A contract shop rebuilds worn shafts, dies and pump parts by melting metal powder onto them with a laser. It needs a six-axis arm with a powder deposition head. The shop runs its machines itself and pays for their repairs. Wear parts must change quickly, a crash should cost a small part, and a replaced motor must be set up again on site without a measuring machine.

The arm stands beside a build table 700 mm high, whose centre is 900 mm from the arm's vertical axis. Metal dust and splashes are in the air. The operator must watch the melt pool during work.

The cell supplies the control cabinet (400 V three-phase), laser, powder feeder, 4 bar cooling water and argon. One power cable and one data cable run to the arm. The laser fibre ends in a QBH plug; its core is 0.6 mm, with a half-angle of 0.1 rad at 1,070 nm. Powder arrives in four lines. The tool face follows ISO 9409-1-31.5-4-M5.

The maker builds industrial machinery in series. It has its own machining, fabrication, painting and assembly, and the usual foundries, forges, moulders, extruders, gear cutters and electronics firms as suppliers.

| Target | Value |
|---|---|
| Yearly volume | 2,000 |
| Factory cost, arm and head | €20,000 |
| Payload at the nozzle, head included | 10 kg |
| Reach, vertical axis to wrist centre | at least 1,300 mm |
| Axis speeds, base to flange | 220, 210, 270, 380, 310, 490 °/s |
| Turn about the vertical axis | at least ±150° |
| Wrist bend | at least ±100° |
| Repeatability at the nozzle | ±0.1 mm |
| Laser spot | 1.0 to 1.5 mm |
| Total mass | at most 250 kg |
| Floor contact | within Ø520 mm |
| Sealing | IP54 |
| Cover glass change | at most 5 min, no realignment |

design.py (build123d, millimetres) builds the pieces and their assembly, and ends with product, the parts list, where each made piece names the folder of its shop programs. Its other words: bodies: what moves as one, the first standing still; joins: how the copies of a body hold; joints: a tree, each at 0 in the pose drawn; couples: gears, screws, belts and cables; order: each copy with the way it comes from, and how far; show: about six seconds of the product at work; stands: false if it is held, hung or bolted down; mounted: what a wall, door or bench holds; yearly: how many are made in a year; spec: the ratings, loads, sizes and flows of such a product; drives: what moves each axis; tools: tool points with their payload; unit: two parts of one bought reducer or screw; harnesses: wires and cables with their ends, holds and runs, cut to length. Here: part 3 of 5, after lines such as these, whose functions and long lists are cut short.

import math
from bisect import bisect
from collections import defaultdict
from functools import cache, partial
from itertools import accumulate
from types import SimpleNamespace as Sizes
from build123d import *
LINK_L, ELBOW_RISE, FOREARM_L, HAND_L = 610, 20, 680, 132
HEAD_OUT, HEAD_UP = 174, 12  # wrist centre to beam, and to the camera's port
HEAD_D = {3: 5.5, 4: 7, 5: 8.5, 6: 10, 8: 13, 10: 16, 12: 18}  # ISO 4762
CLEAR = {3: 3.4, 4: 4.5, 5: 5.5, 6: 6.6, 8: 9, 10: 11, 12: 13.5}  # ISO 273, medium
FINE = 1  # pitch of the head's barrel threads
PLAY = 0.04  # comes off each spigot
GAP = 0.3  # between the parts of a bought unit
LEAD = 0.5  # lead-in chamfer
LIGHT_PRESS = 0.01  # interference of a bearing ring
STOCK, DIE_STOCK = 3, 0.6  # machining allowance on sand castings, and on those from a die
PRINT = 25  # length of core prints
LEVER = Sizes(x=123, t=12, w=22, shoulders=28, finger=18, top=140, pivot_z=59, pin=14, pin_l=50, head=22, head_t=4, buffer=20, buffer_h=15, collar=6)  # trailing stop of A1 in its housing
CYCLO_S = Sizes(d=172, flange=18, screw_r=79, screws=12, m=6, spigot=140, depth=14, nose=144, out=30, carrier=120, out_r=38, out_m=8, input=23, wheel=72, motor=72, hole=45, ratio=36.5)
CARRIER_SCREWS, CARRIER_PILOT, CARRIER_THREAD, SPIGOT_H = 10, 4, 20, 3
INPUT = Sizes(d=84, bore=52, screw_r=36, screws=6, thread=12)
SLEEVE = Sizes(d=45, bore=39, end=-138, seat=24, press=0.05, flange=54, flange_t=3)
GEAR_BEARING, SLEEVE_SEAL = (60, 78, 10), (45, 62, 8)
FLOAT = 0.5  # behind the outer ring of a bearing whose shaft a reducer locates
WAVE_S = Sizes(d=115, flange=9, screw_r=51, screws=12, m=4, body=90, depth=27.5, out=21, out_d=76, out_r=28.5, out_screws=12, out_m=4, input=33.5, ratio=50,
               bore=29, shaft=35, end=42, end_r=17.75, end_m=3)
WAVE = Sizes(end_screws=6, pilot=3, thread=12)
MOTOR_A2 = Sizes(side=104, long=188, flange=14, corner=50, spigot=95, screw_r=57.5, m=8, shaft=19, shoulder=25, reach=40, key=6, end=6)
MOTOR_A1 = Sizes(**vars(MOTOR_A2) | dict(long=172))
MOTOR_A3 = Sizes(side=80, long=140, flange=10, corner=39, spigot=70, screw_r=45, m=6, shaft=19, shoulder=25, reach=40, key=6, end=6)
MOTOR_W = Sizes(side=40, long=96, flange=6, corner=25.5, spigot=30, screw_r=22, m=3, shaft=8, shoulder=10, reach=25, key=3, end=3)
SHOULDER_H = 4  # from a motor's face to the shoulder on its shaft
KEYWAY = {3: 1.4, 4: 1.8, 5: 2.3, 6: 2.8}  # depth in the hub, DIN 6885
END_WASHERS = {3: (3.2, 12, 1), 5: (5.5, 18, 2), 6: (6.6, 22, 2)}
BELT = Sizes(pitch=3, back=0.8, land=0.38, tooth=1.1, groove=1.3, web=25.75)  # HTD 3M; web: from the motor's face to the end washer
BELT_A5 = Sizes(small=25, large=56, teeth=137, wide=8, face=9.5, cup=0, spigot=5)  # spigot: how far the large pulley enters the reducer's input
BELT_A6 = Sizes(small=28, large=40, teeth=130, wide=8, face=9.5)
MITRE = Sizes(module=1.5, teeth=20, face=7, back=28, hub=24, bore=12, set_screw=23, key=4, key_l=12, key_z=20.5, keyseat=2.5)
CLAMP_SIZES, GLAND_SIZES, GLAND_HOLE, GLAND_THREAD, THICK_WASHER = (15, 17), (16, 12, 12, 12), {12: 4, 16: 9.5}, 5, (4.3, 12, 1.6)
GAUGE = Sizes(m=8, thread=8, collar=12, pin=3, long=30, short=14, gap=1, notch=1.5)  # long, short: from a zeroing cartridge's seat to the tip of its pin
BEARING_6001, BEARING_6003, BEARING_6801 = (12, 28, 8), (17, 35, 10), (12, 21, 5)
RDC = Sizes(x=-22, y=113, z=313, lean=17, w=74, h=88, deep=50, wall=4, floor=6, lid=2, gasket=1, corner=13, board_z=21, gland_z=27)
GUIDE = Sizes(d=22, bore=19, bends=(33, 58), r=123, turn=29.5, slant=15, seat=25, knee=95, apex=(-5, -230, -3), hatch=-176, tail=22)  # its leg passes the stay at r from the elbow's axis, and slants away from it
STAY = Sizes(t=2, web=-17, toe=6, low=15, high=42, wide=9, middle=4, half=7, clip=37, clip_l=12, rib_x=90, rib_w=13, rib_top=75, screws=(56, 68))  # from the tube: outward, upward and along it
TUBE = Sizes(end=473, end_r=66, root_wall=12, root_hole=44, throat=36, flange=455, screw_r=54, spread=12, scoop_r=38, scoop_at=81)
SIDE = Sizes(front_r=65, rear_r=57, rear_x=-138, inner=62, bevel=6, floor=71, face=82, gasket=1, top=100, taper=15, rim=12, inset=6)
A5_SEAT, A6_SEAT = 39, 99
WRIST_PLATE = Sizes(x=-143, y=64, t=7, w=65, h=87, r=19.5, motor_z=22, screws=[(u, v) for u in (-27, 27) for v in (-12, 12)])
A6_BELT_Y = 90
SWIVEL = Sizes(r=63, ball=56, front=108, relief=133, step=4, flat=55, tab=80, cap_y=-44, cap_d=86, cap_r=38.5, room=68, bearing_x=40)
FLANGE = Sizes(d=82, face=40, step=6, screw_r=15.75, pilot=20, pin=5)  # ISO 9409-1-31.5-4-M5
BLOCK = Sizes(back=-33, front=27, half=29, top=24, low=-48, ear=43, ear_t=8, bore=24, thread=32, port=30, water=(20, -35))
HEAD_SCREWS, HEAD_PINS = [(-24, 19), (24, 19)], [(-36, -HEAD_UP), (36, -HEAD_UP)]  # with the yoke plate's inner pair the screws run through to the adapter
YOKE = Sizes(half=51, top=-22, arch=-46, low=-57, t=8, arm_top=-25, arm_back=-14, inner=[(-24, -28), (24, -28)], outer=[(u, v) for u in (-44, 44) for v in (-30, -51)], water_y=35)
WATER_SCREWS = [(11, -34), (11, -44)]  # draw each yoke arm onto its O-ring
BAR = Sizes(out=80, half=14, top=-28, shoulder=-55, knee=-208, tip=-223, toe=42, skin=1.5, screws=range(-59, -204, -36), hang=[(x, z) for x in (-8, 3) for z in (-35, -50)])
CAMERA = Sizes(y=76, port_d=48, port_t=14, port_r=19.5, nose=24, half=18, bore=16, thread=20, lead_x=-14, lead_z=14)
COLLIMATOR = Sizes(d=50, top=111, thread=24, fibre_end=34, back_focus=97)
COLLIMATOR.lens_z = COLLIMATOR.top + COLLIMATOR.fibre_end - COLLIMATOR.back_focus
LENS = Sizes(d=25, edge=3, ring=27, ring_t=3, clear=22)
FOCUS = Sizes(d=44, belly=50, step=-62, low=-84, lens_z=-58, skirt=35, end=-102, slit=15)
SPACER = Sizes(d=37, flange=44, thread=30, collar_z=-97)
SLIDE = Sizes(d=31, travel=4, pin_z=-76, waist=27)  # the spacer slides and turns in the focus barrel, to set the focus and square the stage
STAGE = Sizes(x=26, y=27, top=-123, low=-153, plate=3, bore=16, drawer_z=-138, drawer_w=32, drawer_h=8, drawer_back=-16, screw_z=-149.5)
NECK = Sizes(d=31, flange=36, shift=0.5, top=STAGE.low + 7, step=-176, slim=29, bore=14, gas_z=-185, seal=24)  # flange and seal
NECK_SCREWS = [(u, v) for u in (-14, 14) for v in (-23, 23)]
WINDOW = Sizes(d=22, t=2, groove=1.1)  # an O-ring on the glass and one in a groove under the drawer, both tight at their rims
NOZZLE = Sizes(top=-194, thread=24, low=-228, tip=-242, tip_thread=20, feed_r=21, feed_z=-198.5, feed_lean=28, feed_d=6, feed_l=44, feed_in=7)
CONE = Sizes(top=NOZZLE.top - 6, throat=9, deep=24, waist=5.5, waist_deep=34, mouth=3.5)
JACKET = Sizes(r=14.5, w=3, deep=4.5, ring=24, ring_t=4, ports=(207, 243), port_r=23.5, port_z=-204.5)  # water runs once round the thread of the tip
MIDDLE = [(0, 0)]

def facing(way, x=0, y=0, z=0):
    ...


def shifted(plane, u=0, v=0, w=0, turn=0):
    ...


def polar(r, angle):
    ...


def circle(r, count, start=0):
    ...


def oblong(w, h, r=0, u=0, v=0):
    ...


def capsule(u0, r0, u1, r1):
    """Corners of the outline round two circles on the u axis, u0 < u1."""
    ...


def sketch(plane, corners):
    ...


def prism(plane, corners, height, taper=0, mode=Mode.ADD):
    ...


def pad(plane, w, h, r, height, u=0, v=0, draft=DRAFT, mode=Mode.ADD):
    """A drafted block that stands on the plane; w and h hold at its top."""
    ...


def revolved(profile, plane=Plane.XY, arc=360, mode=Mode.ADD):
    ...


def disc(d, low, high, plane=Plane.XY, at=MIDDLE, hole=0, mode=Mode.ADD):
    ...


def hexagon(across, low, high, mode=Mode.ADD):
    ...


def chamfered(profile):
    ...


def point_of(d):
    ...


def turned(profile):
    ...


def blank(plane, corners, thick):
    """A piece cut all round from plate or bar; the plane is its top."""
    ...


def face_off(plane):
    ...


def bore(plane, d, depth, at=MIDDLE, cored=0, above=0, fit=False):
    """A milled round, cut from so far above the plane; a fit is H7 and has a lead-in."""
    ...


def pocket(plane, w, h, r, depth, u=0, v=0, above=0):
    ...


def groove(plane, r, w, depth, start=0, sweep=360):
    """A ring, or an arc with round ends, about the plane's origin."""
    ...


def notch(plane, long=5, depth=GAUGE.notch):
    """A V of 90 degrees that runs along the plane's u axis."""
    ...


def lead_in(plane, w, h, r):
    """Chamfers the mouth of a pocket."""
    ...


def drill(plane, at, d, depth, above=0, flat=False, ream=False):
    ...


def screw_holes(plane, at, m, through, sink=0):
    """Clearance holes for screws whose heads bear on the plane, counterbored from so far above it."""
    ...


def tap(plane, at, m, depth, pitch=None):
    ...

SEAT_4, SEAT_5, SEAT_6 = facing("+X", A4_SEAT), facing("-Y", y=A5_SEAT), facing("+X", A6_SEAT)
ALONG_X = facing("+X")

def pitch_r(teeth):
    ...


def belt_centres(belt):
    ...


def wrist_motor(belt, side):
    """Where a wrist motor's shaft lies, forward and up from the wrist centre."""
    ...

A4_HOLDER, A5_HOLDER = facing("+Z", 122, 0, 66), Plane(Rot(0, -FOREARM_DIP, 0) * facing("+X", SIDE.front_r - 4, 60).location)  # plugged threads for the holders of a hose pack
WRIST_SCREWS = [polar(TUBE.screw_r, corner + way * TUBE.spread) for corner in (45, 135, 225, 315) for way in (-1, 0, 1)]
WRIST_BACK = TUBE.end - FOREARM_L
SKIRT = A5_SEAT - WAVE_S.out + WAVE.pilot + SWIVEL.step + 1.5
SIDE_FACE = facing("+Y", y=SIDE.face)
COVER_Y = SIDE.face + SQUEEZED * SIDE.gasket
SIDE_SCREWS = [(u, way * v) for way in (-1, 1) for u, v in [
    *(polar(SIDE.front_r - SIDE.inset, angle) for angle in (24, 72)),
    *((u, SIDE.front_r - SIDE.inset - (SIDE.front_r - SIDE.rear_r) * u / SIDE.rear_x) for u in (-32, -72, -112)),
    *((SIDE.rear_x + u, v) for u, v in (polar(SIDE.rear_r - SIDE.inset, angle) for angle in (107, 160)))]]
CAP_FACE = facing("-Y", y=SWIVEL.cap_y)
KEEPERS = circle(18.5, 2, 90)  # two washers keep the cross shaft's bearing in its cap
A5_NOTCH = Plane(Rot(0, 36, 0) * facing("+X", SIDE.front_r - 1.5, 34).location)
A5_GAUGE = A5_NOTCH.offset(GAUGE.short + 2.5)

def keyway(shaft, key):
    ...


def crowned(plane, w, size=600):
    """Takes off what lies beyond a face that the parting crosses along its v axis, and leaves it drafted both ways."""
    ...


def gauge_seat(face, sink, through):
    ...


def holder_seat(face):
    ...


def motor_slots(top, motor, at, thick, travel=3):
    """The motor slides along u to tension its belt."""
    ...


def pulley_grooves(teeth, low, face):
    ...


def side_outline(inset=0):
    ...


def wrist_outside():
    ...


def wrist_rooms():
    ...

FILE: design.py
def make_wrist_body():
    back = facing("-X", WRIST_BACK)
    seat, trough = facing("+Y", WRIST_PLATE.x, WRIST_PLATE.y), SIDE.rear_r - SIDE.rim + 1
    with BuildPart() as wrist:
        add(wrist_outside())
        add(wrist_rooms(), mode=Mode.SUBTRACT)
        face_off(SIDE_FACE)
        pocket(SIDE_FACE, 2 * trough - SIDE.rear_x, 2 * trough, trough, SIDE.face - SIDE.floor, SIDE.rear_x / 2)
        pocket(seat, WRIST_PLATE.w + 1, WRIST_PLATE.h + 1, WRIST_PLATE.r + 0.5, 0, above=SIDE.face - WRIST_PLATE.y)
        pocket(seat, MOTOR_W.side + 6, 2 * WRIST_PLATE.motor_z + MOTOR_W.side + 2, 4.5, 12, above=SIDE.face - WRIST_PLATE.y)
        tap(seat, WRIST_PLATE.screws, 4, 9)
        tap(SIDE_FACE, SIDE_SCREWS, 4, 8.5)
        bore(facing("-Y", y=SKIRT), 2 * SIDE.front_r + 2, 0, cored=WAVE_S.body - 2 * STOCK, above=STOCK + 1)
        bore(SEAT_5, WAVE_S.d + 1, 0, cored=WAVE_S.body - 2 * STOCK, above=A5_SEAT - SKIRT)
        bore(SEAT_5, WAVE_S.body, SIDE.face - A5_SEAT + 1, cored=WAVE_S.body - 2 * STOCK, fit=True)
        tap(SEAT_5, circle(WAVE_S.screw_r, WAVE_S.screws, 15), WAVE_S.m, 9)
        face_off(back)
        tap(back, WRIST_SCREWS, 6, 14)
        drill(back, circle(TUBE.screw_r, 2, 90), 6, 8, ream=True)
        holder_seat(A5_HOLDER)
        pocket(A5_NOTCH, 22, 44, 6.5, 0, -3, above=2)
        notch(A5_NOTCH)
        drill(facing("+Y", -193, 54, 35), MIDDLE, 10, 0, above=10, flat=True)  # locating holes
        drill(facing("-Y", -119, -18, 47), MIDDLE, 8, 0, above=22, flat=True)
    return wrist.part


@cache
def wrist_cover_outside():
    low = COVER_Y
    with BuildPart() as cast:
        loft([sketch(facing("+Y", y=y), side_outline(inset)) for y, inset in ((low - 2, 0), (low + 3, 0.3), (SIDE.top, SIDE.taper))], ruled=True)
    return cast.part


@cache
def wrist_cover_room():
    rim = COVER_Y - 2
    with BuildPart() as room:
        loft([sketch(facing("+Y", y=y), side_outline(inset)) for y, inset in ((rim - PRINT, SIDE.rim + 2), (rim, SIDE.rim), (SIDE.top - 5, SIDE.taper + 1))], ruled=True)
    return room.part


BELT_PORT = Plane((-15, 90.5, SIDE.front_r - 10.5), x_dir=(1, 0, 0), z_dir=(0, *polar(1, 49)))  # for plucking the belts


def make_wrist_cover():
    with BuildPart() as cover:
        add(wrist_cover_outside())
        add(wrist_cover_room(), mode=Mode.SUBTRACT)
        face_off(facing("-Y", y=COVER_Y))
        pocket(facing("-Y", SIDE.rear_x / 2, SIDE.top - 3), 80 - SIDE.rear_x, 80, 40, 0, above=3)  # clears the A6 pulleys
        screw_holes(SIDE_FACE.offset(5), SIDE_SCREWS, 4, 4.2, sink=SIDE.top - SIDE.face - 5)
        drill(BELT_PORT, MIDDLE, 14, 0, above=5, flat=True)
        tap(BELT_PORT, MIDDLE, 8, 10, 1)
    return cover.part


def make_wrist_gasket():
    top = Plane.XY.offset(SIDE.gasket)
    with BuildPart() as gasket:
        blank(top, side_outline(0.3), SIDE.gasket)
        prism(Plane.XY, side_outline(SIDE.rim), SIDE.gasket, mode=Mode.SUBTRACT)
        screw_holes(top, SIDE_SCREWS, 4, SIDE.gasket)
    return gasket.part


def make_wrist_motor_plate():
    top = Plane.XY.offset(WRIST_PLATE.t)
    with BuildPart() as plate:
        blank(top, oblong(WRIST_PLATE.w, WRIST_PLATE.h, WRIST_PLATE.r), WRIST_PLATE.t)
        for x, z in (wrist_motor(BELT_A5, -1), wrist_motor(BELT_A6, 1)):
            motor_slots(top, MOTOR_W, (x - WRIST_PLATE.x, -z), WRIST_PLATE.t)
        screw_holes(top.offset(-2), WRIST_PLATE.screws, 4, WRIST_PLATE.t - 2, sink=2)
    return plate.part


CROSS = Sizes(low=-MITRE.back - 2 - BEARING_6001[2], step=A5_SEAT + WAVE_S.input + BEARING_6801[2] + 0.5, end=88, d=10, nose=14.5, key=3, key_l=8)


def make_cross_shaft():
    r, tail, journal = MITRE.bore / 2 - 0.005, CROSS.d / 2 - 0.01, (BEARING_6001[0] + LIGHT_PRESS) / 2
    with BuildPart() as shaft:
        turned([(0, CROSS.low), (journal, CROSS.low, LEAD), (journal, -MITRE.back - 2), (8, -MITRE.back - 2), (8, -MITRE.back), (r, -MITRE.back), (r, CROSS.step, 0.3), (tail, CROSS.step), (tail, CROSS.end, 0.3), (0, CROSS.end)])
        tap(Plane.XY.offset(CROSS.end), MIDDLE, 4, 10)
        pocket(facing("+X", tail, 0, (CROSS.step + CROSS.end) / 2), CROSS.key, CROSS.key_l, CROSS.key / 2, 1.8)  # DIN 6885 keyseat
        pocket(facing("+X", MITRE.bore / 2, 0, -MITRE.key_z), MITRE.key, MITRE.key_l, MITRE.key / 2, MITRE.keyseat)
    return shaft.part


def make_a6_pulley():  # its nose faces the inner ring of the 6801 and keeps that bearing in its seat
    rim, low = pitch_r(BELT_A6.large) - BELT.land, A6_BELT_Y - BELT_A6.face / 2
    with BuildPart() as pulley:
        turned([(CROSS.d / 2, CROSS.step, 0.3), (CROSS.nose / 2, CROSS.step), (9, CROSS.step + 1), (9, low), (rim, low), (rim, low + BELT_A6.face), (8, low + BELT_A6.face, LEAD), (8, CROSS.end + 1), (CROSS.d / 2, CROSS.end + 1)])
        keyway(CROSS.d, CROSS.key)
        pulley_grooves(BELT_A6.large, low, BELT_A6.face)
    return pulley.part


def make_a6_shaft():
    r, journal, end = MITRE.bore / 2 - 0.005, BEARING_6003[0] / 2 + 0.005, A6_SEAT - WAVE_S.input
    shoulder = SWIVEL.bearing_x + FLOAT + BEARING_6003[2]
    with BuildPart() as shaft:
        turned([(0, 12), (r, 12, LEAD), (r, MITRE.back), (journal, MITRE.back, LEAD), (journal, shoulder), (11, shoulder), (11, end - 6), (WAVE_S.end / 2, end - 6, 0.3), (WAVE_S.end / 2, end, 0.3),
                (WAVE_S.bore / 2 - PLAY / 2, end), (WAVE_S.bore / 2 - PLAY / 2, end + 4, LEAD), (0, end + 4)])
        screw_holes(Plane.XY.offset(end), circle(WAVE_S.end_r, WAVE.end_screws), 3, 6)
        pocket(facing("+X", MITRE.bore / 2, 0, MITRE.key_z), MITRE.key, MITRE.key_l, MITRE.key / 2, MITRE.keyseat)  # DIN 6885 keyseat
    return shaft.part


SWIVEL_FACE = facing("+Y", y=A5_SEAT - WAVE_S.out + WAVE.pilot)
SWIVEL_SCREWS = circle(WAVE_S.out_r, WAVE_S.out_screws)[2:-1]  # the mitre gear stands in the place of three


@cache
def swivel_outside():
    with BuildPart() as cast:
        revolved([(0, -SWIVEL.ball), (SWIVEL.ball, -SWIVEL.ball + 1, SWIVEL.ball - 2), (SWIVEL.r, 70), (SWIVEL.r, SWIVEL.front + 5), (0, SWIVEL.front + 5)], ALONG_X)
        crowned(shifted(facing("+X", SWIVEL.front), turn=90), STOCK + 0.5)
        for way in ("+Z", "-Z"):  # room for the wrist's barrel
            pad(facing(way, -40, SWIVEL_FACE.origin.Y + 41), 160, 80, 12, 70, draft=-1, mode=Mode.SUBTRACT)
        crowned(shifted(CAP_FACE, -26, turn=90), STOCK, 140)
    return cast.part


@cache
def swivel_room():
    with BuildPart() as room:
        revolved([(0, SWIVEL.cap_y - 6), (SWIVEL.room / 2 - STOCK, SWIVEL.cap_y - 6, 4), (SWIVEL.room / 2 - STOCK, PRINT + 10), (0, PRINT + 12)], CAP_FACE)
        revolved([(0, 2 - WAVE_S.depth), (WAVE_S.body / 2 - STOCK, 2 - WAVE_S.depth, 4), (WAVE_S.body / 2 - STOCK, PRINT + 14), (0, PRINT + 16)], SEAT_6)
        revolved([(0, 0), (14.5, 0), (14.5, 57), (20, 57), (20, A6_SEAT), (0, A6_SEAT)], shifted(ALONG_X, turn=90))
    return room.part


def make_swivel_housing():
    with BuildPart() as swivel:
        add(swivel_outside())
        add(swivel_room(), mode=Mode.SUBTRACT)
        face_off(facing("+X", SWIVEL.front))
        bore(SEAT_6, WAVE_S.d + 1, 0, cored=WAVE_S.body - 2 * STOCK, above=SWIVEL.front - A6_SEAT)
        bore(SEAT_6, WAVE_S.body, WAVE_S.depth + 1, fit=True)
        bore(SEAT_6.offset(-WAVE_S.depth - 1), WAVE_S.end + 2, 16)
        bore(SEAT_6.offset(-WAVE_S.depth - 17), BEARING_6003[1], A6_SEAT - WAVE_S.depth - 17 - SWIVEL.bearing_x, fit=True)
        bore(facing("+X", SWIVEL.bearing_x), BEARING_6003[1] - 1.5, SWIVEL.bearing_x - 9)
        tap(SEAT_6, circle(WAVE_S.screw_r, WAVE_S.screws, 15), WAVE_S.m, 9)
        pocket(facing("+Y", y=SWIVEL.flat), 60, 90, 11, 0, SWIVEL.tab - 30, above=10)
        bore(SWIVEL_FACE.offset(SWIVEL.step), SWIVEL.relief, 0, above=SWIVEL.flat - SWIVEL_FACE.origin.Y - SWIVEL.step)  # the step leaves a wall over the A6 input
        bore(SWIVEL_FACE, WAVE_S.body + 3, 0, above=SWIVEL.step)
        bore(SWIVEL_FACE, WAVE_S.out_d, WAVE.pilot, fit=True)
        drill(SWIVEL_FACE, MIDDLE, 16, WAVE.pilot + 12)
        screw_holes(SWIVEL_FACE, SWIVEL_SCREWS, WAVE_S.out_m, WAVE.pilot + 10)
        bore(CAP_FACE, SWIVEL.cap_d + 8, 0, above=SWIVEL.r + SWIVEL.cap_y + 1)
        bore(CAP_FACE, SWIVEL.room, SWIVEL_FACE.origin.Y - WAVE.pilot - 10 - SWIVEL.cap_y, fit=True)
        tap(CAP_FACE, circle(SWIVEL.cap_r, 4, 45), 3, 8)
        gauge_seat(A5_GAUGE, 26, 15.5)
        notch(shifted(facing("+X", SWIVEL.front, 0, 2.5 - SWIVEL.r), turn=90), 8, 0.6)  # A6 is zeroed by this mark and the flange's
    return swivel.part


def make_bearing_cap():
    r, seat, top = SWIVEL.room / 2 - PLAY / 2, SWIVEL.cap_y - CROSS.low, 6
    with BuildPart() as cap:
        turned([(0, seat + 2), (11, seat + 2), (11, seat), (BEARING_6001[1] / 2, seat), (BEARING_6001[1] / 2, seat - BEARING_6001[2], LEAD), (r, seat - BEARING_6001[2], 1), (r, 0),
                (SWIVEL.cap_d / 2, 0), (SWIVEL.cap_d / 2, top, 1), (0, top)])
        screw_holes(Plane.XY.offset(top - 3), circle(SWIVEL.cap_r, 4, 45), 3, top - 3, sink=3)
        tap(facing("-Z", z=seat - BEARING_6001[2]), KEEPERS, 4, 10)
    return cap.part


def make_tool_flange():
    low = A6_SEAT + WAVE_S.out - HAND_L
    with BuildPart() as flange:
        turned([(0, low), (WAVE_S.out_d / 2, low), (WAVE_S.out_d / 2, low - 2.5, LEAD), (FLANGE.d / 2, low - 2.5, LEAD), (FLANGE.d / 2, -FLANGE.step, 1), (FLANGE.face / 2, -FLANGE.step), (FLANGE.face / 2, 0, LEAD),
                (FLANGE.pilot / 2, 0, LEAD), (FLANGE.pilot / 2, -6), (0, -6)])
        screw_holes(Plane.XY.offset(-FLANGE.step), circle(WAVE_S.out_r, WAVE_S.out_screws), WAVE_S.out_m, -low - FLANGE.step)  # their heads stand beside the step
        tap(Plane.XY, circle(FLANGE.screw_r, 4, 45), 5, 2 - low)
        drill(Plane.XY, [(0, FLANGE.screw_r)], FLANGE.pin, 6, ream=True)
        notch(shifted(Plane.XY, v=1 - FLANGE.d / 2, w=-FLANGE.step, turn=90), 6, 0.6)  # zero mark
    return flange.part


# ================================================================ deposition head
def male(d, shoulder, long):
    """Profile of a fine thread with its relief, from the shoulder out to the tip."""
    way = math.copysign(1, long)
    return [(d / 2 - 0.8, shoulder), (d / 2 - 0.8, shoulder + way * 2 * FINE), (d / 2, shoulder + way * 2 * FINE), (d / 2, shoulder + long, 0.7)]


def lens_cell(mouth, seat):
    """Profile of a lens seat and the thread of its ring, from the seat out to the mouth."""
    step = seat + math.copysign(LENS.edge - 0.5, mouth - seat)
    return [(LENS.clear / 2, seat), (LENS.d / 2 + 0.05, seat), (LENS.d / 2 + 0.05, step), (LENS.ring / 2, step), (LENS.ring / 2, mouth)]


def make_adapter_plate():
    thick = HEAD_OUT + BLOCK.back - HAND_L
    top = Plane.XY.offset(thick)
    with BuildPart() as plate:
        blank(top, oblong(2 * BLOCK.ear, 72, 8), thick)
        screw_holes(top.offset(-5.5), circle(FLANGE.screw_r, 4, 45), 5, thick - 5.5, sink=5.5)
        drill(top, [(0, FLANGE.screw_r)], FLANGE.pin + PLAY, thick + 1, ream=True)
        tap(shifted(top, v=HEAD_UP), HEAD_SCREWS + YOKE.inner, 4, thick + 2)
        drill(shifted(top, v=HEAD_UP), HEAD_PINS, 4, 6, flat=True, ream=True)
        bore(facing("-Z"), FLANGE.pilot, 3, fit=True)
    return plate.part


def make_centring_pin():
    r = FLANGE.pilot / 2 - PLAY / 2
    with BuildPart() as pin:
        turned([(0, -6), (r, -6, LEAD), (r, 2.8, LEAD), (0, 2.8)])
    return pin.part


def make_beam_block():
    top, front, side = Plane.XY.offset(BLOCK.top), facing("+X", BLOCK.front), facing("+Y", y=BLOCK.half)
    back, ear, deep = facing("-X", BLOCK.back), BLOCK.back + BLOCK.ear_t, BLOCK.front - BLOCK.back
    with BuildPart() as block:
        blank(front, oblong(2 * BLOCK.ear, BLOCK.top - BLOCK.low, 0, 0, (BLOCK.top + BLOCK.low) / 2), deep)
        for way in (-1, 1):
            pocket(front, 24, 110, 11, BLOCK.front - ear, way * (BLOCK.half + 12), (BLOCK.top + BLOCK.low) / 2)
        screw_holes(front.offset(-8), HEAD_SCREWS, 4, deep / 2 - 8, sink=8)
        screw_holes(front, YOKE.inner, 4, deep / 2)
        screw_holes(back, [(u, -v) for u, v in HEAD_SCREWS + YOKE.inner], 4, deep / 2)
        drill(back, [(u, -v) for u, v in HEAD_PINS], 4 + PLAY, BLOCK.ear_t + 3, ream=True)
        drill(top, MIDDLE, BLOCK.bore, BLOCK.top - BLOCK.low + 1, flat=True)
        tap(top, MIDDLE, BLOCK.thread, 8, FINE)
        tap(facing("-Z", z=BLOCK.low), MIDDLE, BLOCK.thread, 8, FINE)
        bore(side, BLOCK.port, BLOCK.half + 20, fit=True)
        tap(side, circle(CAMERA.port_r, 2), 3, 8)
        tap(side, [(x, -z) for x, z in WATER_SCREWS], 4, 9)
        tap(facing("-Y", y=-BLOCK.half), WATER_SCREWS, 4, 9)
        drill(side, [(BLOCK.water[0], -BLOCK.water[1])], 5, 2 * BLOCK.half + 0.5, flat=True)  # cooling water
    return block.part


def make_collimator_barrel():
    r, low = COLLIMATOR.d / 2, BLOCK.top - 6.5
    with BuildPart() as barrel:
        turned([*male(BLOCK.thread, BLOCK.top, -6.5)[::-1], (r, BLOCK.top, LEAD), (r, COLLIMATOR.top, 1), (COLLIMATOR.thread / 2, COLLIMATOR.top), (COLLIMATOR.thread / 2, COLLIMATOR.top - 13),
                (LENS.clear / 2, COLLIMATOR.top - 13), *lens_cell(low, COLLIMATOR.lens_z)])
    return barrel.part


SLIDE_PIN = facing("-Y", 0, -FOCUS.belly / 2, SLIDE.pin_z)  # its tip stands in the spacer's waist, so that the nozzle can't drop out


def make_focus_barrel():
    r, belly, skirt = FOCUS.d / 2, FOCUS.belly / 2, FOCUS.skirt / 2
    with BuildPart() as barrel:
        turned([(SLIDE.d / 2, FOCUS.end, LEAD), (skirt, FOCUS.end, LEAD), (skirt, FOCUS.low), (belly, FOCUS.low, 1), (belly, FOCUS.step, 1), (r, FOCUS.step), (r, BLOCK.low, LEAD),
                *male(BLOCK.thread, BLOCK.low, 6.5), *lens_cell(BLOCK.low + 6.5, FOCUS.lens_z)[::-1], (LENS.clear / 2, FOCUS.step), (SLIDE.d / 2, FOCUS.step)])
        for way, side in (("+X", 1), ("-X", -1)):  # slits, which the collar draws shut
            pocket(facing(way, side * skirt, 0, FOCUS.end + FOCUS.slit / 2 - 1), 2, FOCUS.slit + 2, 1, 3)
        tap(SLIDE_PIN, MIDDLE, 4, 11)
    return barrel.part


def make_spacer_tube():
    r, flange, hole, slide, waist = SPACER.d / 2, SPACER.flange / 2, LENS.clear / 2, (SLIDE.d - PLAY) / 2, SLIDE.waist / 2
    step, low, high = FOCUS.end - SLIDE.travel, SLIDE.pin_z - SLIDE.travel - 2, SLIDE.pin_z + SLIDE.travel + 2
    with BuildPart() as tube:
        turned([(hole, STAGE.top - 5.5), *male(SPACER.thread, STAGE.top, -5.5)[::-1], (flange, STAGE.top, LEAD), (flange, STAGE.top + 4, 1), (r, STAGE.top + 4), (r, step, LEAD),
                (slide, step), (slide, low), (waist, low), (waist, high), (slide, high), (slide, high + 3, LEAD), (hole, high + 3)])
    return tube.part


def make_hose_collar():
    """Clamps the slit skirt of the focus barrel on the spacer."""
    top, r = Plane.XY.offset(5), FOCUS.skirt / 2 + 2.5
    half = [(-r, -r, r), (r * math.tan(math.radians(30)), -r, r), (r - 0.3, -6, 5.1), (r + 9, -6, 1)]
    with BuildPart() as collar:
        blank(top, half + [(u, -v, k) for u, v, k in half[::-1]], 10)
        bore(top, FOCUS.skirt + PLAY, 10.5, fit=True)
        pocket(top, 20, 2, 1, 10, r + 3)  # slit
        screw_holes(facing("+Y", r + 5, 6), MIDDLE, 3, 4)
        tap(facing("-Y", r + 5, -6), MIDDLE, 3, 6.2)
    return collar.part


STAGE_SCREWS = [facing("+X", STAGE.x, 0, STAGE.screw_z), facing("-X", -STAGE.x, 0, STAGE.screw_z), facing("+Y", 0, STAGE.y, STAGE.screw_z), facing("-Y", 0, -STAGE.y, STAGE.screw_z)]
DRAWER_SCREW = facing("+Y", 17, STAGE.y, STAGE.drawer_z)
GAS_PORT = facing("+X", NECK.slim / 2 - 1.5, 0, NECK.gas_z)


def make_centring_stage():
    top, under, front = Plane.XY.offset(STAGE.top), facing("-Z", z=STAGE.low), facing("+X", STAGE.x, 0, STAGE.drawer_z)
    slot = STAGE.drawer_w + 0.2, STAGE.drawer_h + 0.2, STAGE.drawer_h / 2 + 0.1
    with BuildPart() as stage:
        blank(top, oblong(2 * STAGE.x, 2 * STAGE.y, 2), STAGE.top - STAGE.low)
        drill(top, MIDDLE, STAGE.bore, STAGE.top - STAGE.low + 1, flat=True)
        tap(top, MIDDLE, SPACER.thread, 7, FINE)
        bore(under, NECK.flange + 2 * NECK.shift, NECK.top + PLAY - STAGE.low)
        tap(under, NECK_SCREWS, 3, 6)
        pocket(front, *slot, STAGE.x - STAGE.drawer_back)
        lead_in(front, *slot)
        tap(STAGE_SCREWS[0], [(-19, 0), (19, 0)], 4, 7)  # for a hose bracket
        for face in STAGE_SCREWS:
            tap(face, MIDDLE, 4, 13)
        tap(DRAWER_SCREW, MIDDLE, 4, 13)
    return stage.part


def make_neck_plate():  # keeps the neck's flange in the stage
    top = Plane.XY.offset(STAGE.plate)
    with BuildPart() as plate:
        blank(top, oblong(2 * STAGE.x, 2 * STAGE.y, 2), STAGE.plate)
        drill(top, MIDDLE, NECK.d + 2 * NECK.shift + 0.5, STAGE.plate, flat=True)
        screw_holes(top, NECK_SCREWS, 3, STAGE.plate)
    return plate.part


def make_window_drawer():
    top, front, seat = Plane.XY.offset(STAGE.drawer_h / 2), facing("+X", STAGE.x + 1), WINDOW.d + 0.1
    with BuildPart() as drawer:
        blank(front, oblong(STAGE.drawer_w, STAGE.drawer_h, STAGE.drawer_h / 2), STAGE.x + 1 - STAGE.drawer_back)
        tap(front, MIDDLE, 4, 8)  # takes the locking screw as a handle
        bore(top, seat, WINDOW.t + WINDOW.groove)
        bore(top.offset(-WINDOW.t - WINDOW.groove), STAGE.bore, STAGE.drawer_h - WINDOW.t - WINDOW.groove + 0.5)
        groove(facing("-Z", z=-STAGE.drawer_h / 2), seat / 2 - 1, 2, WINDOW.groove)
    return drawer.part


def make_nozzle_neck():
    with BuildPart() as neck:
        turned([(NECK.bore / 2, NOZZLE.top - 6), *male(NOZZLE.thread, NOZZLE.top, -6)[::-1], (NECK.slim / 2, NOZZLE.top, LEAD), (NECK.slim / 2, NECK.step), (NECK.d / 2, NECK.step, LEAD),
                (NECK.d / 2, STAGE.low), (NECK.flange / 2, STAGE.low, 0.3), (NECK.flange / 2, NECK.top, LEAD), (NECK.bore / 2, NECK.top, LEAD)])
        groove(Plane.XY.offset(NECK.top), NECK.seal / 2 + 1, 2, WINDOW.groove)
        drill(GAS_PORT, MIDDLE, 12, 0, above=2, flat=True)
        tap(GAS_PORT, MIDDLE, 5, 8)  # shielding gas
    return neck.part


def feed_bores():
    return [Plane((*polar(NOZZLE.feed_r, turn), NOZZLE.feed_z), z_dir=(*polar(polar(1, NOZZLE.feed_lean)[1], turn), polar(1, NOZZLE.feed_lean)[0])) for turn in (0, 90, 180, 270)]


def radial(r, angle, z):
    return Plane((*polar(r, angle), z), x_dir=(0, 0, 1), z_dir=(*polar(1, angle), 0))


JACKET_FACE = facing("-Z", z=NOZZLE.low + JACKET.ring_t)
WATER_PORTS = [radial(JACKET.port_r, angle, JACKET.port_z) for angle in JACKET.ports]


def make_nozzle_body():
    top, ring, face = NOZZLE.top, NOZZLE.tip_thread / 2, JACKET_FACE.origin.Z
    first, last = JACKET.ports
    with BuildPart() as body:
        turned([(ring, NOZZLE.low), (JACKET.ring / 2 - PLAY, NOZZLE.low), (JACKET.ring / 2 - PLAY, face), (18, face), (19, top - 27), (25, top - 14), (25, top - 7), (16, top - 2), (16, top),
                (NOZZLE.thread / 2, top), (NOZZLE.thread / 2, top - 10), (ring + 0.5, top - 10), (ring + 0.5, NOZZLE.low + 6), (ring, NOZZLE.low + 6)])  # the ring chamber spreads the powder
        groove(JACKET_FACE, JACKET.r, JACKET.w, JACKET.deep, -first, 360 - (last - first))
        drill(JACKET_FACE.offset(-JACKET.deep), [polar(JACKET.r, -angle) for angle in JACKET.ports], JACKET.w - 0.2, JACKET.port_z + 1 - face - JACKET.deep)
        for port in WATER_PORTS:
            drill(port, MIDDLE, 12, 0, above=2, flat=True)
            tap(port, MIDDLE, 5, 5.5)
            drill(port, MIDDLE, JACKET.w, JACKET.port_r - JACKET.r + 0.5)
        for way in feed_bores():
            drill(way, MIDDLE, NOZZLE.feed_d + 0.1, NOZZLE.feed_in, above=2, flat=True)
            drill(way, MIDDLE, 3, 27)
        drill(radial(22, 45, top - 23), MIDDLE, 3, 4, flat=True)  # for a hook spanner
    return body.part


def make_jacket_ring():  # closes the water channel
    with BuildPart() as ring:
        turned([(JACKET.ring / 2, 0), (18, 0), (18, JACKET.ring_t, 1), (JACKET.ring / 2, JACKET.ring_t)])
    return ring.part


def make_inner_cone():  # beam and powder meet 10 under the tip
    top, end, throat, waist, mouth = CONE.top, NOZZLE.tip + 1, CONE.throat / 2, CONE.waist / 2, CONE.mouth / 2
    with BuildPart() as cone:
        turned([(mouth, end), (2.3, end), (7, NOZZLE.low + 6), (7, top - 6), (10.48, top - 6, 0.3), (10.48, top - 4), (11.3, top - 4), (11.3, top),
                (throat, top), (throat, top - CONE.deep), (waist, top - CONE.deep - point_of(CONE.throat - CONE.waist)),
                (waist, top - CONE.waist_deep), (mouth, top - CONE.waist_deep - point_of(CONE.waist - CONE.mouth))])
    return cone.part


def make_nozzle_tip():
    with BuildPart() as tip:
        turned([(3.2, NOZZLE.tip), (6, NOZZLE.tip), (9.5, NOZZLE.low - 3), (13, NOZZLE.low - 2), (13, NOZZLE.low), *male(NOZZLE.tip_thread, NOZZLE.low, 6), (8.4, NOZZLE.low + 6)])
    return tip.part


def make_feed_tube():
    with BuildPart() as tube:
        disc(NOZZLE.feed_d, 0, NOZZLE.feed_l, hole=NOZZLE.feed_d - 2)
    return tube.part


def make_yoke_plate():
    top = Plane.XY.offset(YOKE.t)
    with BuildPart() as yoke:
        blank(top, [(-YOKE.half, YOKE.low, 2), (-BLOCK.half - 3, YOKE.low, 2), (-BLOCK.half, YOKE.arch, 5.5), (BLOCK.half, YOKE.arch, 5.5), (BLOCK.half + 3, YOKE.low, 2), (YOKE.half, YOKE.low, 2),
                    (YOKE.half, YOKE.top, 2), (-YOKE.half, YOKE.top, 2)], YOKE.t)
        screw_holes(top.offset(-5), YOKE.inner, 4, YOKE.t - 5, sink=5)
        screw_holes(top.offset(-4), YOKE.outer, 3, YOKE.t - 4, sink=4)
    return yoke.part


def yoke_arm(side):
    wide, high = YOKE.half - BLOCK.half, YOKE.arm_top - YOKE.low
    front, outer = facing("+X", BLOCK.front), facing("+Y" if side > 0 else "-Y", y=side * YOKE.half)
    inner = facing("-Y" if side > 0 else "+Y", BLOCK.water[0], side * BLOCK.half, BLOCK.water[1])
    under = facing("-Z", BLOCK.water[0], side * YOKE.water_y, YOKE.low)
    with BuildPart() as arm:
        blank(front, oblong(wide, high, 1, side * (BLOCK.half + wide / 2), YOKE.low + high / 2), BLOCK.front - YOKE.arm_back)
        tap(front, [p for p in YOKE.outer if p[0] * side > 0], 3, 8)
        tap(outer, [(x, -side * z) for x, z in BAR.hang], 4, 10)
        screw_holes(outer.offset(-4.5), [(x, -side * z) for x, z in WATER_SCREWS], 4, wide - 4.5, sink=4.5)
        drill(inner, MIDDLE, 9.2, 1.2, flat=True)  # seat of the O-ring
        drill(inner, MIDDLE, 5, 8)
        drill(under, MIDDLE, 4.2, BLOCK.water[1] - YOKE.low)
        tap(under, MIDDLE, 5, 7)
    return arm.part


def make_right_yoke_arm():
    return yoke_arm(1)


def make_left_yoke_arm():
    return yoke_arm(-1)


def bar_outline(top, side=1):
    corners = [(YOKE.half, top), (YOKE.half, BAR.knee + 14, 9), (BAR.toe, BAR.knee + 4, 1), (BAR.out - 19, BAR.tip, 1), (BAR.out, BAR.knee, 1), (BAR.out, top)]
    return [(side * p[0], *p[1:]) for p in corners][::side]


def side_bar(side):
    """A hollow fender that keeps the work off the nozzle and its hoses."""
    front, middle = facing("+X", BAR.half - BAR.skin), side * (YOKE.half + BAR.out) / 2
    with BuildPart() as bar:
        blank(front, bar_outline(BAR.top, side), 2 * BAR.half - BAR.skin)
        pocket(front, 60, 44, 9, 3, middle, BAR.shoulder + 22)  # the bracket stands back
        pocket(front, 19, BAR.shoulder - BAR.knee - 6, 9, 2 * BAR.half - BAR.skin - 3, middle - side * 2.5, (BAR.shoulder + BAR.knee) / 2 - 2)
        tap(front, [(side * (BAR.out - 3.5), z) for z in BAR.screws], 3, 7)
        screw_holes(facing("+Y" if side > 0 else "-Y", y=side * (YOKE.half + 22)), [(x, -side * z) for x, z in BAR.hang], 4, 22, sink=BAR.out - YOKE.half - 22)
    return bar.part


def make_right_side_bar():
    return side_bar(1)


def make_left_side_bar():
    return side_bar(-1)


def make_side_plate():
    top = Plane.XY.offset(BAR.skin)
    with BuildPart() as plate:
        blank(top, bar_outline(BAR.shoulder), BAR.skin)
        screw_holes(top, [(BAR.out - 3.5, z) for z in BAR.screws], 3, BAR.skin)
    return plate.part


PORT_AT = facing("+Y")

SPLITTER = Plane((0, 0, 0), x_dir=(1, 0, 0), z_dir=(0, -1, -1))  # in the port's frame
FOLD = Plane((0, CAMERA.y, 0), x_dir=(1, 0, 0), z_dir=(0, 1, -1))
FOLD_SCREWS = [(u, v) for u in (-14.5, 14.5) for v in (-14, 14)]


def make_camera_port():
    r, out = BLOCK.port / 2 - PLAY / 2, BLOCK.half + CAMERA.port_t
    with BuildPart() as port:
        turned([(CAMERA.bore / 2, -13), (r, -13, LEAD), (r, BLOCK.half), (CAMERA.port_d / 2, BLOCK.half, LEAD), (CAMERA.port_d / 2, out, 1), (CAMERA.nose / 2 - PLAY / 2, out),
                (CAMERA.nose / 2 - PLAY / 2, out + 10, LEAD), (CAMERA.bore / 2, out + 10)])
        screw_holes(Plane.XY.offset(out - 4), circle(CAMERA.port_r, 2), 3, CAMERA.port_t - 4, sink=4)
        face_off(SPLITTER)  # carries the dichroic mirror
        drill(facing("+Y", y=r), MIDDLE, LENS.clear, BLOCK.port, flat=True)
    return port.part


ELBOW_SCREW = facing("-X", -CAMERA.half, BLOCK.half + CAMERA.port_t + 5)


def make_mirror_elbow():
    near, h = BLOCK.half + CAMERA.port_t, CAMERA.half
    inlet, top = facing("-Y", y=near), facing("+Z", 0, CAMERA.y, h)
    with BuildPart() as elbow:
        blank(inlet, [(-h, -h, 12), (h, -h, 12), (h, h, 4), (-h, h, 4)], CAMERA.y + h - 1 - near)
        bore(inlet, CAMERA.nose, 11, fit=True)
        drill(inlet, MIDDLE, CAMERA.bore, CAMERA.y - near + 10, flat=True)
        drill(top, MIDDLE, CAMERA.bore - 1, h + 10, flat=True)
        tap(top, MIDDLE, CAMERA.thread, 5, FINE)
        tap(ELBOW_SCREW, MIDDLE, 4, 8)
        face_off(FOLD)
        tap(FOLD, FOLD_SCREWS, 3, 5)
    return elbow.part


def make_mirror_cap():
    top = Plane.XY.offset(7)
    with BuildPart() as cap:
        blank(top, oblong(2 * CAMERA.half, 42, 7), 7)
        screw_holes(top.offset(-3), FOLD_SCREWS, 3, 4, sink=3)
        pocket(facing("-Z"), 20.4, 28.4, 3.2, 3)
    return cap.part


# ================================================================ bought units
def cycloidal_case(unit):
    inside, wall = unit.carrier / 2 + GAP, 4 - unit.depth
    with BuildPart() as case:
        turned([(INPUT.d / 2 + GAP, -unit.depth), (unit.spigot / 2 - PLAY, -unit.depth, 1), (unit.spigot / 2 - PLAY, 0), (unit.d / 2, 0, LEAD), (unit.d / 2, unit.flange, LEAD),
                (unit.nose / 2, unit.flange), (unit.nose / 2, unit.out - 6, LEAD), (inside, unit.out - 6), (inside, unit.flange), (inside + 4, unit.flange), (inside + 4, wall), (INPUT.d / 2 + GAP, wall)])
        disc(unit.spigot + 8, 0, 1.6, hole=unit.spigot + 2, mode=Mode.SUBTRACT)  # groove of the O-ring
        disc(CLEAR[unit.m], 0, unit.flange, at=circle(unit.screw_r, unit.screws, 15), mode=Mode.SUBTRACT)
    return case.part


def cycloidal_carrier(unit):
    r, inside, low = unit.carrier / 2 - PLAY / 2, INPUT.d / 2 + 3 + GAP, 4 + GAP - unit.depth
    with BuildPart() as carrier:
        turned([(inside, low), (r + 4, low), (r + 4, unit.flange - GAP), (r, unit.flange - GAP), (r, unit.out, 1), (unit.hole / 2, unit.out, LEAD), (unit.hole / 2, unit.out - SLEEVE.seat), (inside, unit.out - SLEEVE.seat)])
        disc(unit.out_m, unit.out - CARRIER_THREAD, unit.out, at=circle(unit.out_r, CARRIER_SCREWS), mode=Mode.SUBTRACT)
    return carrier.part


def cycloidal_input(unit):
    with BuildPart() as shaft:
        disc(INPUT.d - PLAY, -unit.input, 0, hole=INPUT.bore)
        disc(INPUT.d + 6, 4 + GAP - unit.depth, unit.out - SLEEVE.seat - GAP, hole=INPUT.bore)
        disc(6, -unit.input, INPUT.thread - unit.input, at=circle(INPUT.screw_r, INPUT.screws), mode=Mode.SUBTRACT)
    return shaft.part


def wave_housing(unit):
    body = unit.body / 2 - PLAY / 2
    with BuildPart() as case:
        turned([(unit.shaft / 2 + 0.45, -unit.depth), (body, -unit.depth, 0.8), (body, 0), (unit.d / 2, 0), (unit.d / 2, unit.flange, LEAD), (body, unit.flange), (body, unit.out - 4, 0.8),
                (unit.out_d / 2 + 0.45, unit.out - 4), (unit.out_d / 2 + 0.45, 2), (unit.shaft / 2 + 0.45, 2)])
        disc(CLEAR[unit.m], 0, unit.flange, at=circle(unit.screw_r, unit.screws, 180 / unit.screws), mode=Mode.SUBTRACT)
    return case.part


def wave_output(unit):
    with BuildPart() as output:
        turned([(unit.shaft / 2 + 0.45, 2.3), (unit.out_d / 2 - PLAY / 2, 2.3), (unit.out_d / 2 - PLAY / 2, unit.out, LEAD), (unit.shaft / 2 + 0.45, unit.out)])
        disc(unit.out_m, unit.out - WAVE.thread, unit.out, at=circle(unit.out_r, unit.out_screws), mode=Mode.SUBTRACT)
    return output.part


def wave_input(unit):
    end = unit.end / 2 - PLAY / 2
    with BuildPart() as shaft:
        turned([(unit.bore / 2, -unit.input), (end, -unit.input, LEAD), (end, -unit.depth - 0.4), (unit.shaft / 2, -unit.depth - 0.4), (unit.shaft / 2, unit.out - 1), (unit.bore / 2, unit.out - 1)])
        disc(unit.end_m, -unit.input, unit.end_m + 2 - unit.input, at=circle(unit.end_r, WAVE.end_screws), mode=Mode.SUBTRACT)
    return shaft.part


def motor_sockets(motor):
    """Mouths of the power and the resolver socket, each looking the way its plug comes out."""
    half = motor.side / 2
    if motor is MOTOR_A2:
        return facing("-X", 6, half + 17, -100), facing("-X", -4, half + 10, 16 - motor.long)
    if motor is MOTOR_A1:
        return facing("+Y", 8, half + 10, -128), facing("+Y", -19, half + 10, 16 - motor.long)
    if motor is MOTOR_W:
        return facing("-X", -half - 1, 0, -52), facing("-X", -half - 1, 0, -76)
    if motor is MOTOR_A3:
        return facing("+Z", -11, -half - 7, -66), facing("+Z", 11, -half - 7, -66)
    return facing("-Z", -8, half + 7, -60), facing("-Z", 12, half + 7, -60)


def servo_stator(motor):
    """A brushless servo with holding brake and resolver; its face lies at z = 0."""
    half, cut = motor.side / 2, motor.corner * math.sqrt(2) - motor.side / 2
    eight = lambda less: [(a * (u - less), b * (v - less), 2) for a, b, u, v in ((1, 1, half, cut), (1, 1, cut, half), (-1, 1, cut, half), (-1, 1, half, cut), (-1, -1, half, cut), (-1, -1, cut, half), (1, -1, cut, half), (1, -1, half, cut))]
    with BuildPart() as stator:
        prism(Plane.XY.offset(-motor.flange), oblong(motor.side, motor.side, motor.side / 14), motor.flange)
        disc(motor.spigot - PLAY, 0, SPIGOT_H)
        prism(Plane.XY.offset(-motor.long), eight(1), motor.long - motor.flange)
        for start, end in ((0.1, 0.52), (0.53, 0.83), (0.84, 0.99)):  # winding, brake and resolver housings
            prism(Plane.XY.offset(-end * motor.long), eight(0), (end - start) * motor.long)
        disc(motor.side / 16, -motor.long - 2, -motor.long, at=circle(motor.corner - 6, 4, 45))  # tie bolts
        disc(CLEAR[motor.m] if motor.m > 4 else motor.m, -motor.flange, 0, at=circle(motor.screw_r, 4, 45), mode=Mode.SUBTRACT)
        for mouth, d in zip(motor_sockets(motor), (26, 16)):
            if motor.side > 100:
                prism(mouth.offset(-24), oblong(d + 9, d + 9, 6), 16)
                disc(d - 3, -8, 0, mouth)
            else:
                prism(mouth.offset(-14), oblong(16, 16, 1), 14)
        disc(motor.shaft + 0.1, 4 - motor.long, 0, mode=Mode.SUBTRACT)
        disc(motor.shoulder + 0.1, -motor.flange - 0.1, SPIGOT_H, mode=Mode.SUBTRACT)
        disc(half + 0.6, -0.5 * motor.long - 0.1, 0.1 - 2 * motor.flange, mode=Mode.SUBTRACT)
        for d, low, long in motor_rings(motor):
            disc(d, low, low + long, mode=Mode.SUBTRACT)
    return stator.part


def motor_rings(motor):
    """Diameter, place and length of the brake and of the resolver."""
    return (0.8 * motor.side, -0.54 * motor.long - 0.4 * motor.side, 0.4 * motor.side), (0.5 * motor.side, 6 - motor.long, 0.2 * motor.side)


def holding_brake(motor):
    d, _, long = motor_rings(motor)[0]
    with BuildPart() as brake:
        disc(d, 0, long, hole=motor.shaft + 1)
        disc(d + 1, 0.7 * long, 0.85 * long, hole=0.8 * d, mode=Mode.SUBTRACT)  # friction disc between armature and end plate
    return brake.part


def resolver(motor):
    d, _, long = motor_rings(motor)[1]
    return tube(motor.shaft + 1, d, long)


def servo_rotor(motor):
    with BuildPart() as rotor:
        turned([(0, 5 - motor.long), (motor.shaft / 2 - 0.01, 5 - motor.long), (motor.shaft / 2 - 0.01, motor.reach, LEAD), (0, motor.reach)])
        disc(motor.side / 2, -0.5 * motor.long, -2 * motor.flange)
        disc(motor.shoulder, -motor.flange, SHOULDER_H)
        prism(facing("+X", motor.shaft / 2 - 1, 0, (SHOULDER_H + motor.reach) / 2), oblong(motor.key - PLAY / 2, motor.reach - SHOULDER_H - 4, motor.key / 2 - 0.1), KEYWAY[motor.key] + 0.7)
        disc(motor.end, motor.reach - 2.5 * motor.end, motor.reach, mode=Mode.SUBTRACT)
    return rotor.part


def motor_pulley(belt, motor, middle, face):
    """Flanged and keyed; its hub reaches from the shaft's shoulder to the end washer, and the motor's face lies at z = 0."""
    rim, half, z = pitch_r(belt.small) - BELT.land, belt.wide / 2 + 0.5, face.to_local_coords(middle.origin).Z
    with BuildPart() as pulley:
        disc(2 * rim, z - half, z + half)
        pulley_grooves(belt.small, z - half, 2 * half)
        disc(2 * rim + 4, z - half - 1, z - half)
        disc(2 * rim + 4, z + half, z + half + 1)
        disc(motor.shaft + 10, SHOULDER_H, BELT.web)
        disc(motor.shaft, 0, BELT.web, mode=Mode.SUBTRACT)
        disc(END_WASHERS[motor.end][1] + 1, BELT.web, BELT.web + 10, mode=Mode.SUBTRACT)
        keyway(motor.shaft, motor.key)
    return pulley.part


def on_belt(belt, s, h=0):
    """The point that lies s along the loop from the top of the driven pulley, which stands at the origin, and h outside the pitch line."""
    big, small, centres = pitch_r(belt.large), pitch_r(belt.small), belt_centres(belt)
    a = math.asin((big - small) / centres)
    run, wrap = centres * math.cos(a), small * (math.pi - 2 * a)
    if s < run:
        return (big + h) * math.sin(a) + s * math.cos(a), (big + h) * math.cos(a) - s * math.sin(a)
    if s < run + wrap:
        t = math.pi / 2 - a - (s - run) / small
        return centres + (small + h) * math.cos(t), (small + h) * math.sin(t)
    s -= run + wrap
    if s < run:
        return centres + (small + h) * math.sin(a) - s * math.cos(a), -(small + h) * math.cos(a) - s * math.sin(a)
    t = a - math.pi / 2 - (s - run) / big
    return (big + h) * math.cos(t), (big + h) * math.sin(t)


def belt_phases(belt):
    """Angles at which a belt tooth lies on the driven pulley and on the motor's."""
    centres = belt_centres(belt)
    x, y = on_belt(belt, 0)
    u, v = on_belt(belt, math.ceil(centres / BELT.pitch) * BELT.pitch)
    return math.degrees(math.atan2(y, x)), math.degrees(math.atan2(v, u - centres))


def timing_belt(belt):
    tooth = [(-0.9, 0), (-0.45, BELT.tooth), (0.45, BELT.tooth), (0.9, 0)]
    inside = [on_belt(belt, (k * BELT.pitch + u) % (belt.teeth * BELT.pitch), -BELT.land - depth) for k in range(belt.teeth) for u, depth in tooth]
    with BuildPart() as band:
        back = sketch(Plane.XY, capsule(0, pitch_r(belt.large) + BELT.back, belt_centres(belt), pitch_r(belt.small) + BELT.back))
        extrude(Pos(0, 0, -belt.wide / 2) * Face(back.face().outer_wire(), [Wire.make_polygon(inside)]), amount=belt.wide, dir=(0, 0, 1))
    return band.part


def make_mitre_gear():
    """The apex of the pitch cone lies at the origin, the hub toward +z."""
    m, r = MITRE.module, MITRE.module * MITRE.teeth / 2
    near = 1 - MITRE.face / (r * math.sqrt(2))
    cone = lambda h, k=1: (k * (r + h / math.sqrt(2)), k * (r - h / math.sqrt(2)))
    gap = [(-1.25 * m, 0.5 * m), (-0.6 * m, 0.65 * m), (0, 0.85 * m), (0.6 * m, 1.13 * m), (1.2 * m, 1.48 * m)]  # height over the pitch cone, half width
    with BuildPart() as gear:
        revolved([(MITRE.bore / 2, cone(-1.6 * m, near)[1]), cone(-1.6 * m, near), cone(m, near), cone(m), (MITRE.hub / 2, 2 * r - MITRE.hub / 2), (MITRE.hub / 2, MITRE.back), (MITRE.bore / 2, MITRE.back)])
        space = Solid.make_loft([Wire.make_polygon([(cone(h, k)[0], way * k * w, cone(h, k)[1]) for way in (1, -1) for h, w in gap[::way]]) for k in (near - 0.05, 1.05)], ruled=True)
        with PolarLocations(0, MITRE.teeth):
            add(space, mode=Mode.SUBTRACT)
        keyway(MITRE.bore, MITRE.key)
        disc(4, 0, 20, facing("+X", z=MITRE.set_screw), mode=Mode.SUBTRACT)
    return gear.part


def tube(hole, d, long):
    with BuildPart() as ring:
        disc(d, 0, long, hole=hole)
    return ring.part


def inner_ring(size):
    return tube(size[0], size[0] + 0.32 * (size[1] - size[0]), size[2])


def outer_ring(size):
    return tube(size[0] + 0.32 * (size[1] - size[0]) + 0.1, size[1], size[2])


def make_shaft_seal():
    hole, d, wide = SLEEVE_SEAL
    with BuildPart() as seal:
        revolved([(hole / 2 + 1, 0), (d / 2, 0), (d / 2, wide), (d / 2 - 2, wide), (d / 2 - 2, 2), (hole / 2 + 3, 2), (hole / 2 + 2.5, wide - 1), (hole / 2 + 0.6, wide - 1), (hole / 2 - 0.1, wide - 2.5)])
    return seal.part


def o_ring(hole, cord):
    with BuildPart() as ring:
        Torus((hole + cord) / 2, cord / 2)
    return ring.part


KEY_AF = {3: 2.5, 4: 3, 5: 4, 6: 5, 8: 6, 10: 8, 12: 10}


def shank(m, long):
    return [(0, -long), (m / 2, -long, min(0.12 * m, 0.6)), (m / 2, 0)]


def cap_screw(m, long):
    with BuildPart() as screw:
        turned([*shank(m, long), (HEAD_D[m] / 2, 0), (HEAD_D[m] / 2, m, m / 10), (0, m)])
        hexagon(KEY_AF[m], 0.45 * m, m, Mode.SUBTRACT)
    return screw.part


def button_screw(m, long):
    with BuildPart() as screw:
        revolved([*chamfered(shank(m, long)), (0.95 * m, 0), (0.95 * m, 0.08 * m), (0.7 * m, 0.55 * m, 0.5 * m), (0, 0.55 * m)])
        hexagon(0.625 * m, 0.2 * m, m, Mode.SUBTRACT)
    return screw.part


def set_screw(m, long):
    with BuildPart() as screw:
        turned([*shank(m, long), (0, 0)])
        hexagon(m / 2, -2, 0, Mode.SUBTRACT)
    return screw.part


def dowel(d, long):
    with BuildPart() as pin:
        turned([(0, 0), (d / 2, 0, LEAD), (d / 2, long, LEAD), (0, long)])
    return pin.part


def parallel_key(w, long):
    with BuildPart() as key:
        prism(Plane.XY, oblong(w, long, w / 2), w)
    return key.part


def make_lever_pin():
    r = LEVER.pin / 2 - PLAY  # ISO 2341, h11
    with BuildPart() as pin:
        turned([(0, -LEVER.pin_l), (r, -LEVER.pin_l, 1.5), (r, 0), (LEVER.head / 2, 0), (LEVER.head / 2, LEVER.head_t, 1), (0, LEVER.head_t)])
    return pin.part


def make_tube_clip():
    """Drawn with its lid shut."""
    half = GUIDE.d / 2 + 2
    with BuildPart() as clip:
        prism(Plane.XY.offset(-STAY.clip_l / 2), [(STAY.web, STAY.middle - STAY.half, 1), (-7, -half, 8), (half, -half, 5), (half, half, 5), (-4, half, 8), (STAY.web, STAY.middle + STAY.half - 1, 1)], STAY.clip_l)
        disc(GUIDE.d, -STAY.clip_l, STAY.clip_l, mode=Mode.SUBTRACT)
        disc(4, 0, 5.2, facing("+X", STAY.web, STAY.middle), mode=Mode.SUBTRACT)
    return clip.part


def screw_plug(m):
    collar = {8: 12, 12: 17}[m] / 2  # DIN 908
    with BuildPart() as plug:
        turned([*shank(m, m), (collar, 0), (collar, 3, LEAD), (0, 3)])
        hexagon(m / 2, -1, 3, Mode.SUBTRACT)
    return plug.part


def buffer(d, high, m, stud):
    with BuildPart() as stop:
        revolved([(0, -stud), (m / 2, -stud), (m / 2, 0), (d / 2, 0), (d / 2, high, m - 2), (0, high)])
    return stop.part


def zeroing_cartridge(long):
    """Drawn with its cap on and its pin sprung back."""
    r = GAUGE.pin / 2
    with BuildPart() as cartridge:
        turned([(0, -long), (r, -long, r - 0.3), (r, -GAUGE.thread), *shank(GAUGE.m, GAUGE.thread)[1:], (GAUGE.collar / 2, 0), (GAUGE.collar / 2, 2), (0, 2)])
        hexagon(10, 2, 6)
    return cartridge.part


def make_blanking_plug():
    with BuildPart() as plug:
        turned([*shank(6, 6), (7, 0), (7, 4, 1), (0, 4)])
    return plug.part


def gland(m):
    high = 13 + m / 2
    with BuildPart() as body:
        revolved([(0, -GLAND_THREAD), (m / 2, -GLAND_THREAD), (m / 2, 0), (m / 2 + 0.8, 0), (m / 2 + 0.8, high, 3), (0, high)])
        hexagon(m + 2, 0, 4.6)
        hexagon(m + 2, 8, high - 4)
        disc(GLAND_HOLE[m], -GLAND_THREAD, high, mode=Mode.SUBTRACT)
    return body.part


def make_guide_grommet():
    """A flared mouth in which the harness turns freely."""
    r, hole = GUIDE.d / 2 - PLAY, GUIDE.bore / 2 - 0.2
    with BuildPart() as grommet:
        revolved([(r, -6), (r + 2.5, -6), (r + 2.5, 4), (hole, 4, 3.5), (hole, 0), (r, 0)])
    return grommet.part


def make_sleeve_grommet():
    r = SLEEVE.bore / 2 + 0.5
    with BuildPart() as grommet:
        revolved([(r - 5, -8, 2), (r, -8, 1), (r, 0), (SLEEVE.d / 2, 0), (SLEEVE.d / 2, 3, 1), (r - 5, 3, 5)])
    return grommet.part


def make_standoff():
    with BuildPart() as post:
        hexagon(5.5, 0, RDC.board_z - RDC.floor)
        disc(3, -6, 0)
        disc(3, 7, RDC.board_z, mode=Mode.SUBTRACT)
    return post.part


def make_sealing_cap():
    r = CYCLO_S.hole / 2 + 0.1
    with BuildPart() as cap:
        turned([(r - 2, 0), (r, 0, LEAD), (r, 7, LEAD), (0, 7), (0, 5), (r - 2, 5)])
    return cap.part


def make_push_in_fitting():
    with BuildPart() as fitting:
        hexagon(10, 0, 4)
        turned([(0, -4), (2.5, -4, LEAD), (2.5, 0), (4.9, 0), (4.9, 14.5, LEAD), (3, 14.5), (3, 15.5), (4.5, 15.5), (4.5, 16.7), (0, 16.7)])
        disc(4, 1.7, 17, mode=Mode.SUBTRACT)
        disc(2.5, -4, 2, mode=Mode.SUBTRACT)
    return fitting.part


def clamp_eye(d):
    """The middle of a cable clamp's eye: beside its screw, and above its seat."""
    return d / 2 + 9, d / 2 + 2


def cable_clamp(d):
    with BuildPart() as clamp:
        eye = facing("+X", 0, *clamp_eye(d))
        prism(Plane.XY, oblong(12, clamp_eye(d)[0] + 6, 1, 0, clamp_eye(d)[0] / 2 - 3), 1.6)
        disc(d + 3.6, -6.5, 6.5, eye)
        disc(d, -7, 7, eye, mode=Mode.SUBTRACT)
        disc(5.3, 0, 2, mode=Mode.SUBTRACT)
    return clamp.part


SADDLE = Sizes(out=15, high=5)  # of a tie mount, from its screw


def make_tie_mount():
    with BuildPart() as mount:
        prism(Plane.XY, oblong(12, SADDLE.out + 6, 1, 0, SADDLE.out / 2 - 3), 1.6)
        prism(Plane.XY, oblong(14, 10, 1, 0, SADDLE.out), SADDLE.high)
        prism(Plane.XY.offset(1.6), oblong(8.5, 12, 0, 0, SADDLE.out), 2, mode=Mode.SUBTRACT)
        disc(5.3, 0, 2, mode=Mode.SUBTRACT)
    return mount.part


CONTACTS = [(6 * u - 15, 4 * v) for u in range(6) for v in range(-3, 4)] + [(-26, 0), (26, 0)]  # a row for each motor, and the two earth terminals


def make_power_socket():
    with BuildPart() as socket:
        prism(Plane.XY, oblong(93, 43, 4), 4)
        prism(Plane.XY, oblong(73, 43, 4), 26)
        prism(Plane.XY.offset(-12), oblong(64, 34, 5), 12)
        prism(Plane.XY.offset(14), oblong(66, 36, 3), 12, mode=Mode.SUBTRACT)
        disc(2.5, 8, 14, at=CONTACTS, mode=Mode.SUBTRACT)
        disc(4.5, 0, 4, at=[p[:2] for p in oblong(83, 32)], mode=Mode.SUBTRACT)
    return socket.part


def make_data_socket():
    with BuildPart() as socket:
        revolved([(0, -10), (8, -10), (8, 0), (7.5, 0), (7.5, 14), (6, 14), (6, 5), (4, 5), (4, 13), (0, 13)])
        hexagon(19, 0, 4)
    return socket.part


ELBOW_PIPE = Sizes(d=15, bore=8, out=80, end=101, drop=84, bend=56)
EARTH_POST = 62


@cache
def conduit_path():
    with BuildLine() as way:
        FilletPolyline((0, 0, 0), (0, 0, ELBOW_PIPE.out), (0, -ELBOW_PIPE.drop, ELBOW_PIPE.end), radius=ELBOW_PIPE.bend)
    return way.wire()


def make_conduit_elbow():
    """Leads the protective conductor out of the box."""
    with BuildPart() as elbow:
        with BuildSketch():
            Circle(ELBOW_PIPE.d / 2)
            Circle(ELBOW_PIPE.bore / 2, mode=Mode.SUBTRACT)
        sweep(path=conduit_path())
        revolved([(ELBOW_PIPE.bore / 2, -6), (8, -6), (8, 0), (10, 0), (10, 6), (ELBOW_PIPE.bore / 2, 6)])
    return elbow.part


def make_earth_post():
    with BuildPart() as post:
        hexagon(13, 0, EARTH_POST)
        disc(8, -14, 0)
        disc(8, EARTH_POST - 14, EARTH_POST, mode=Mode.SUBTRACT)
    return post.part


def make_earth_nut():
    with BuildPart() as nut:
        hexagon(13, 0, 6.8)
        disc(8, 0, 6.8, mode=Mode.SUBTRACT)
    return nut.part
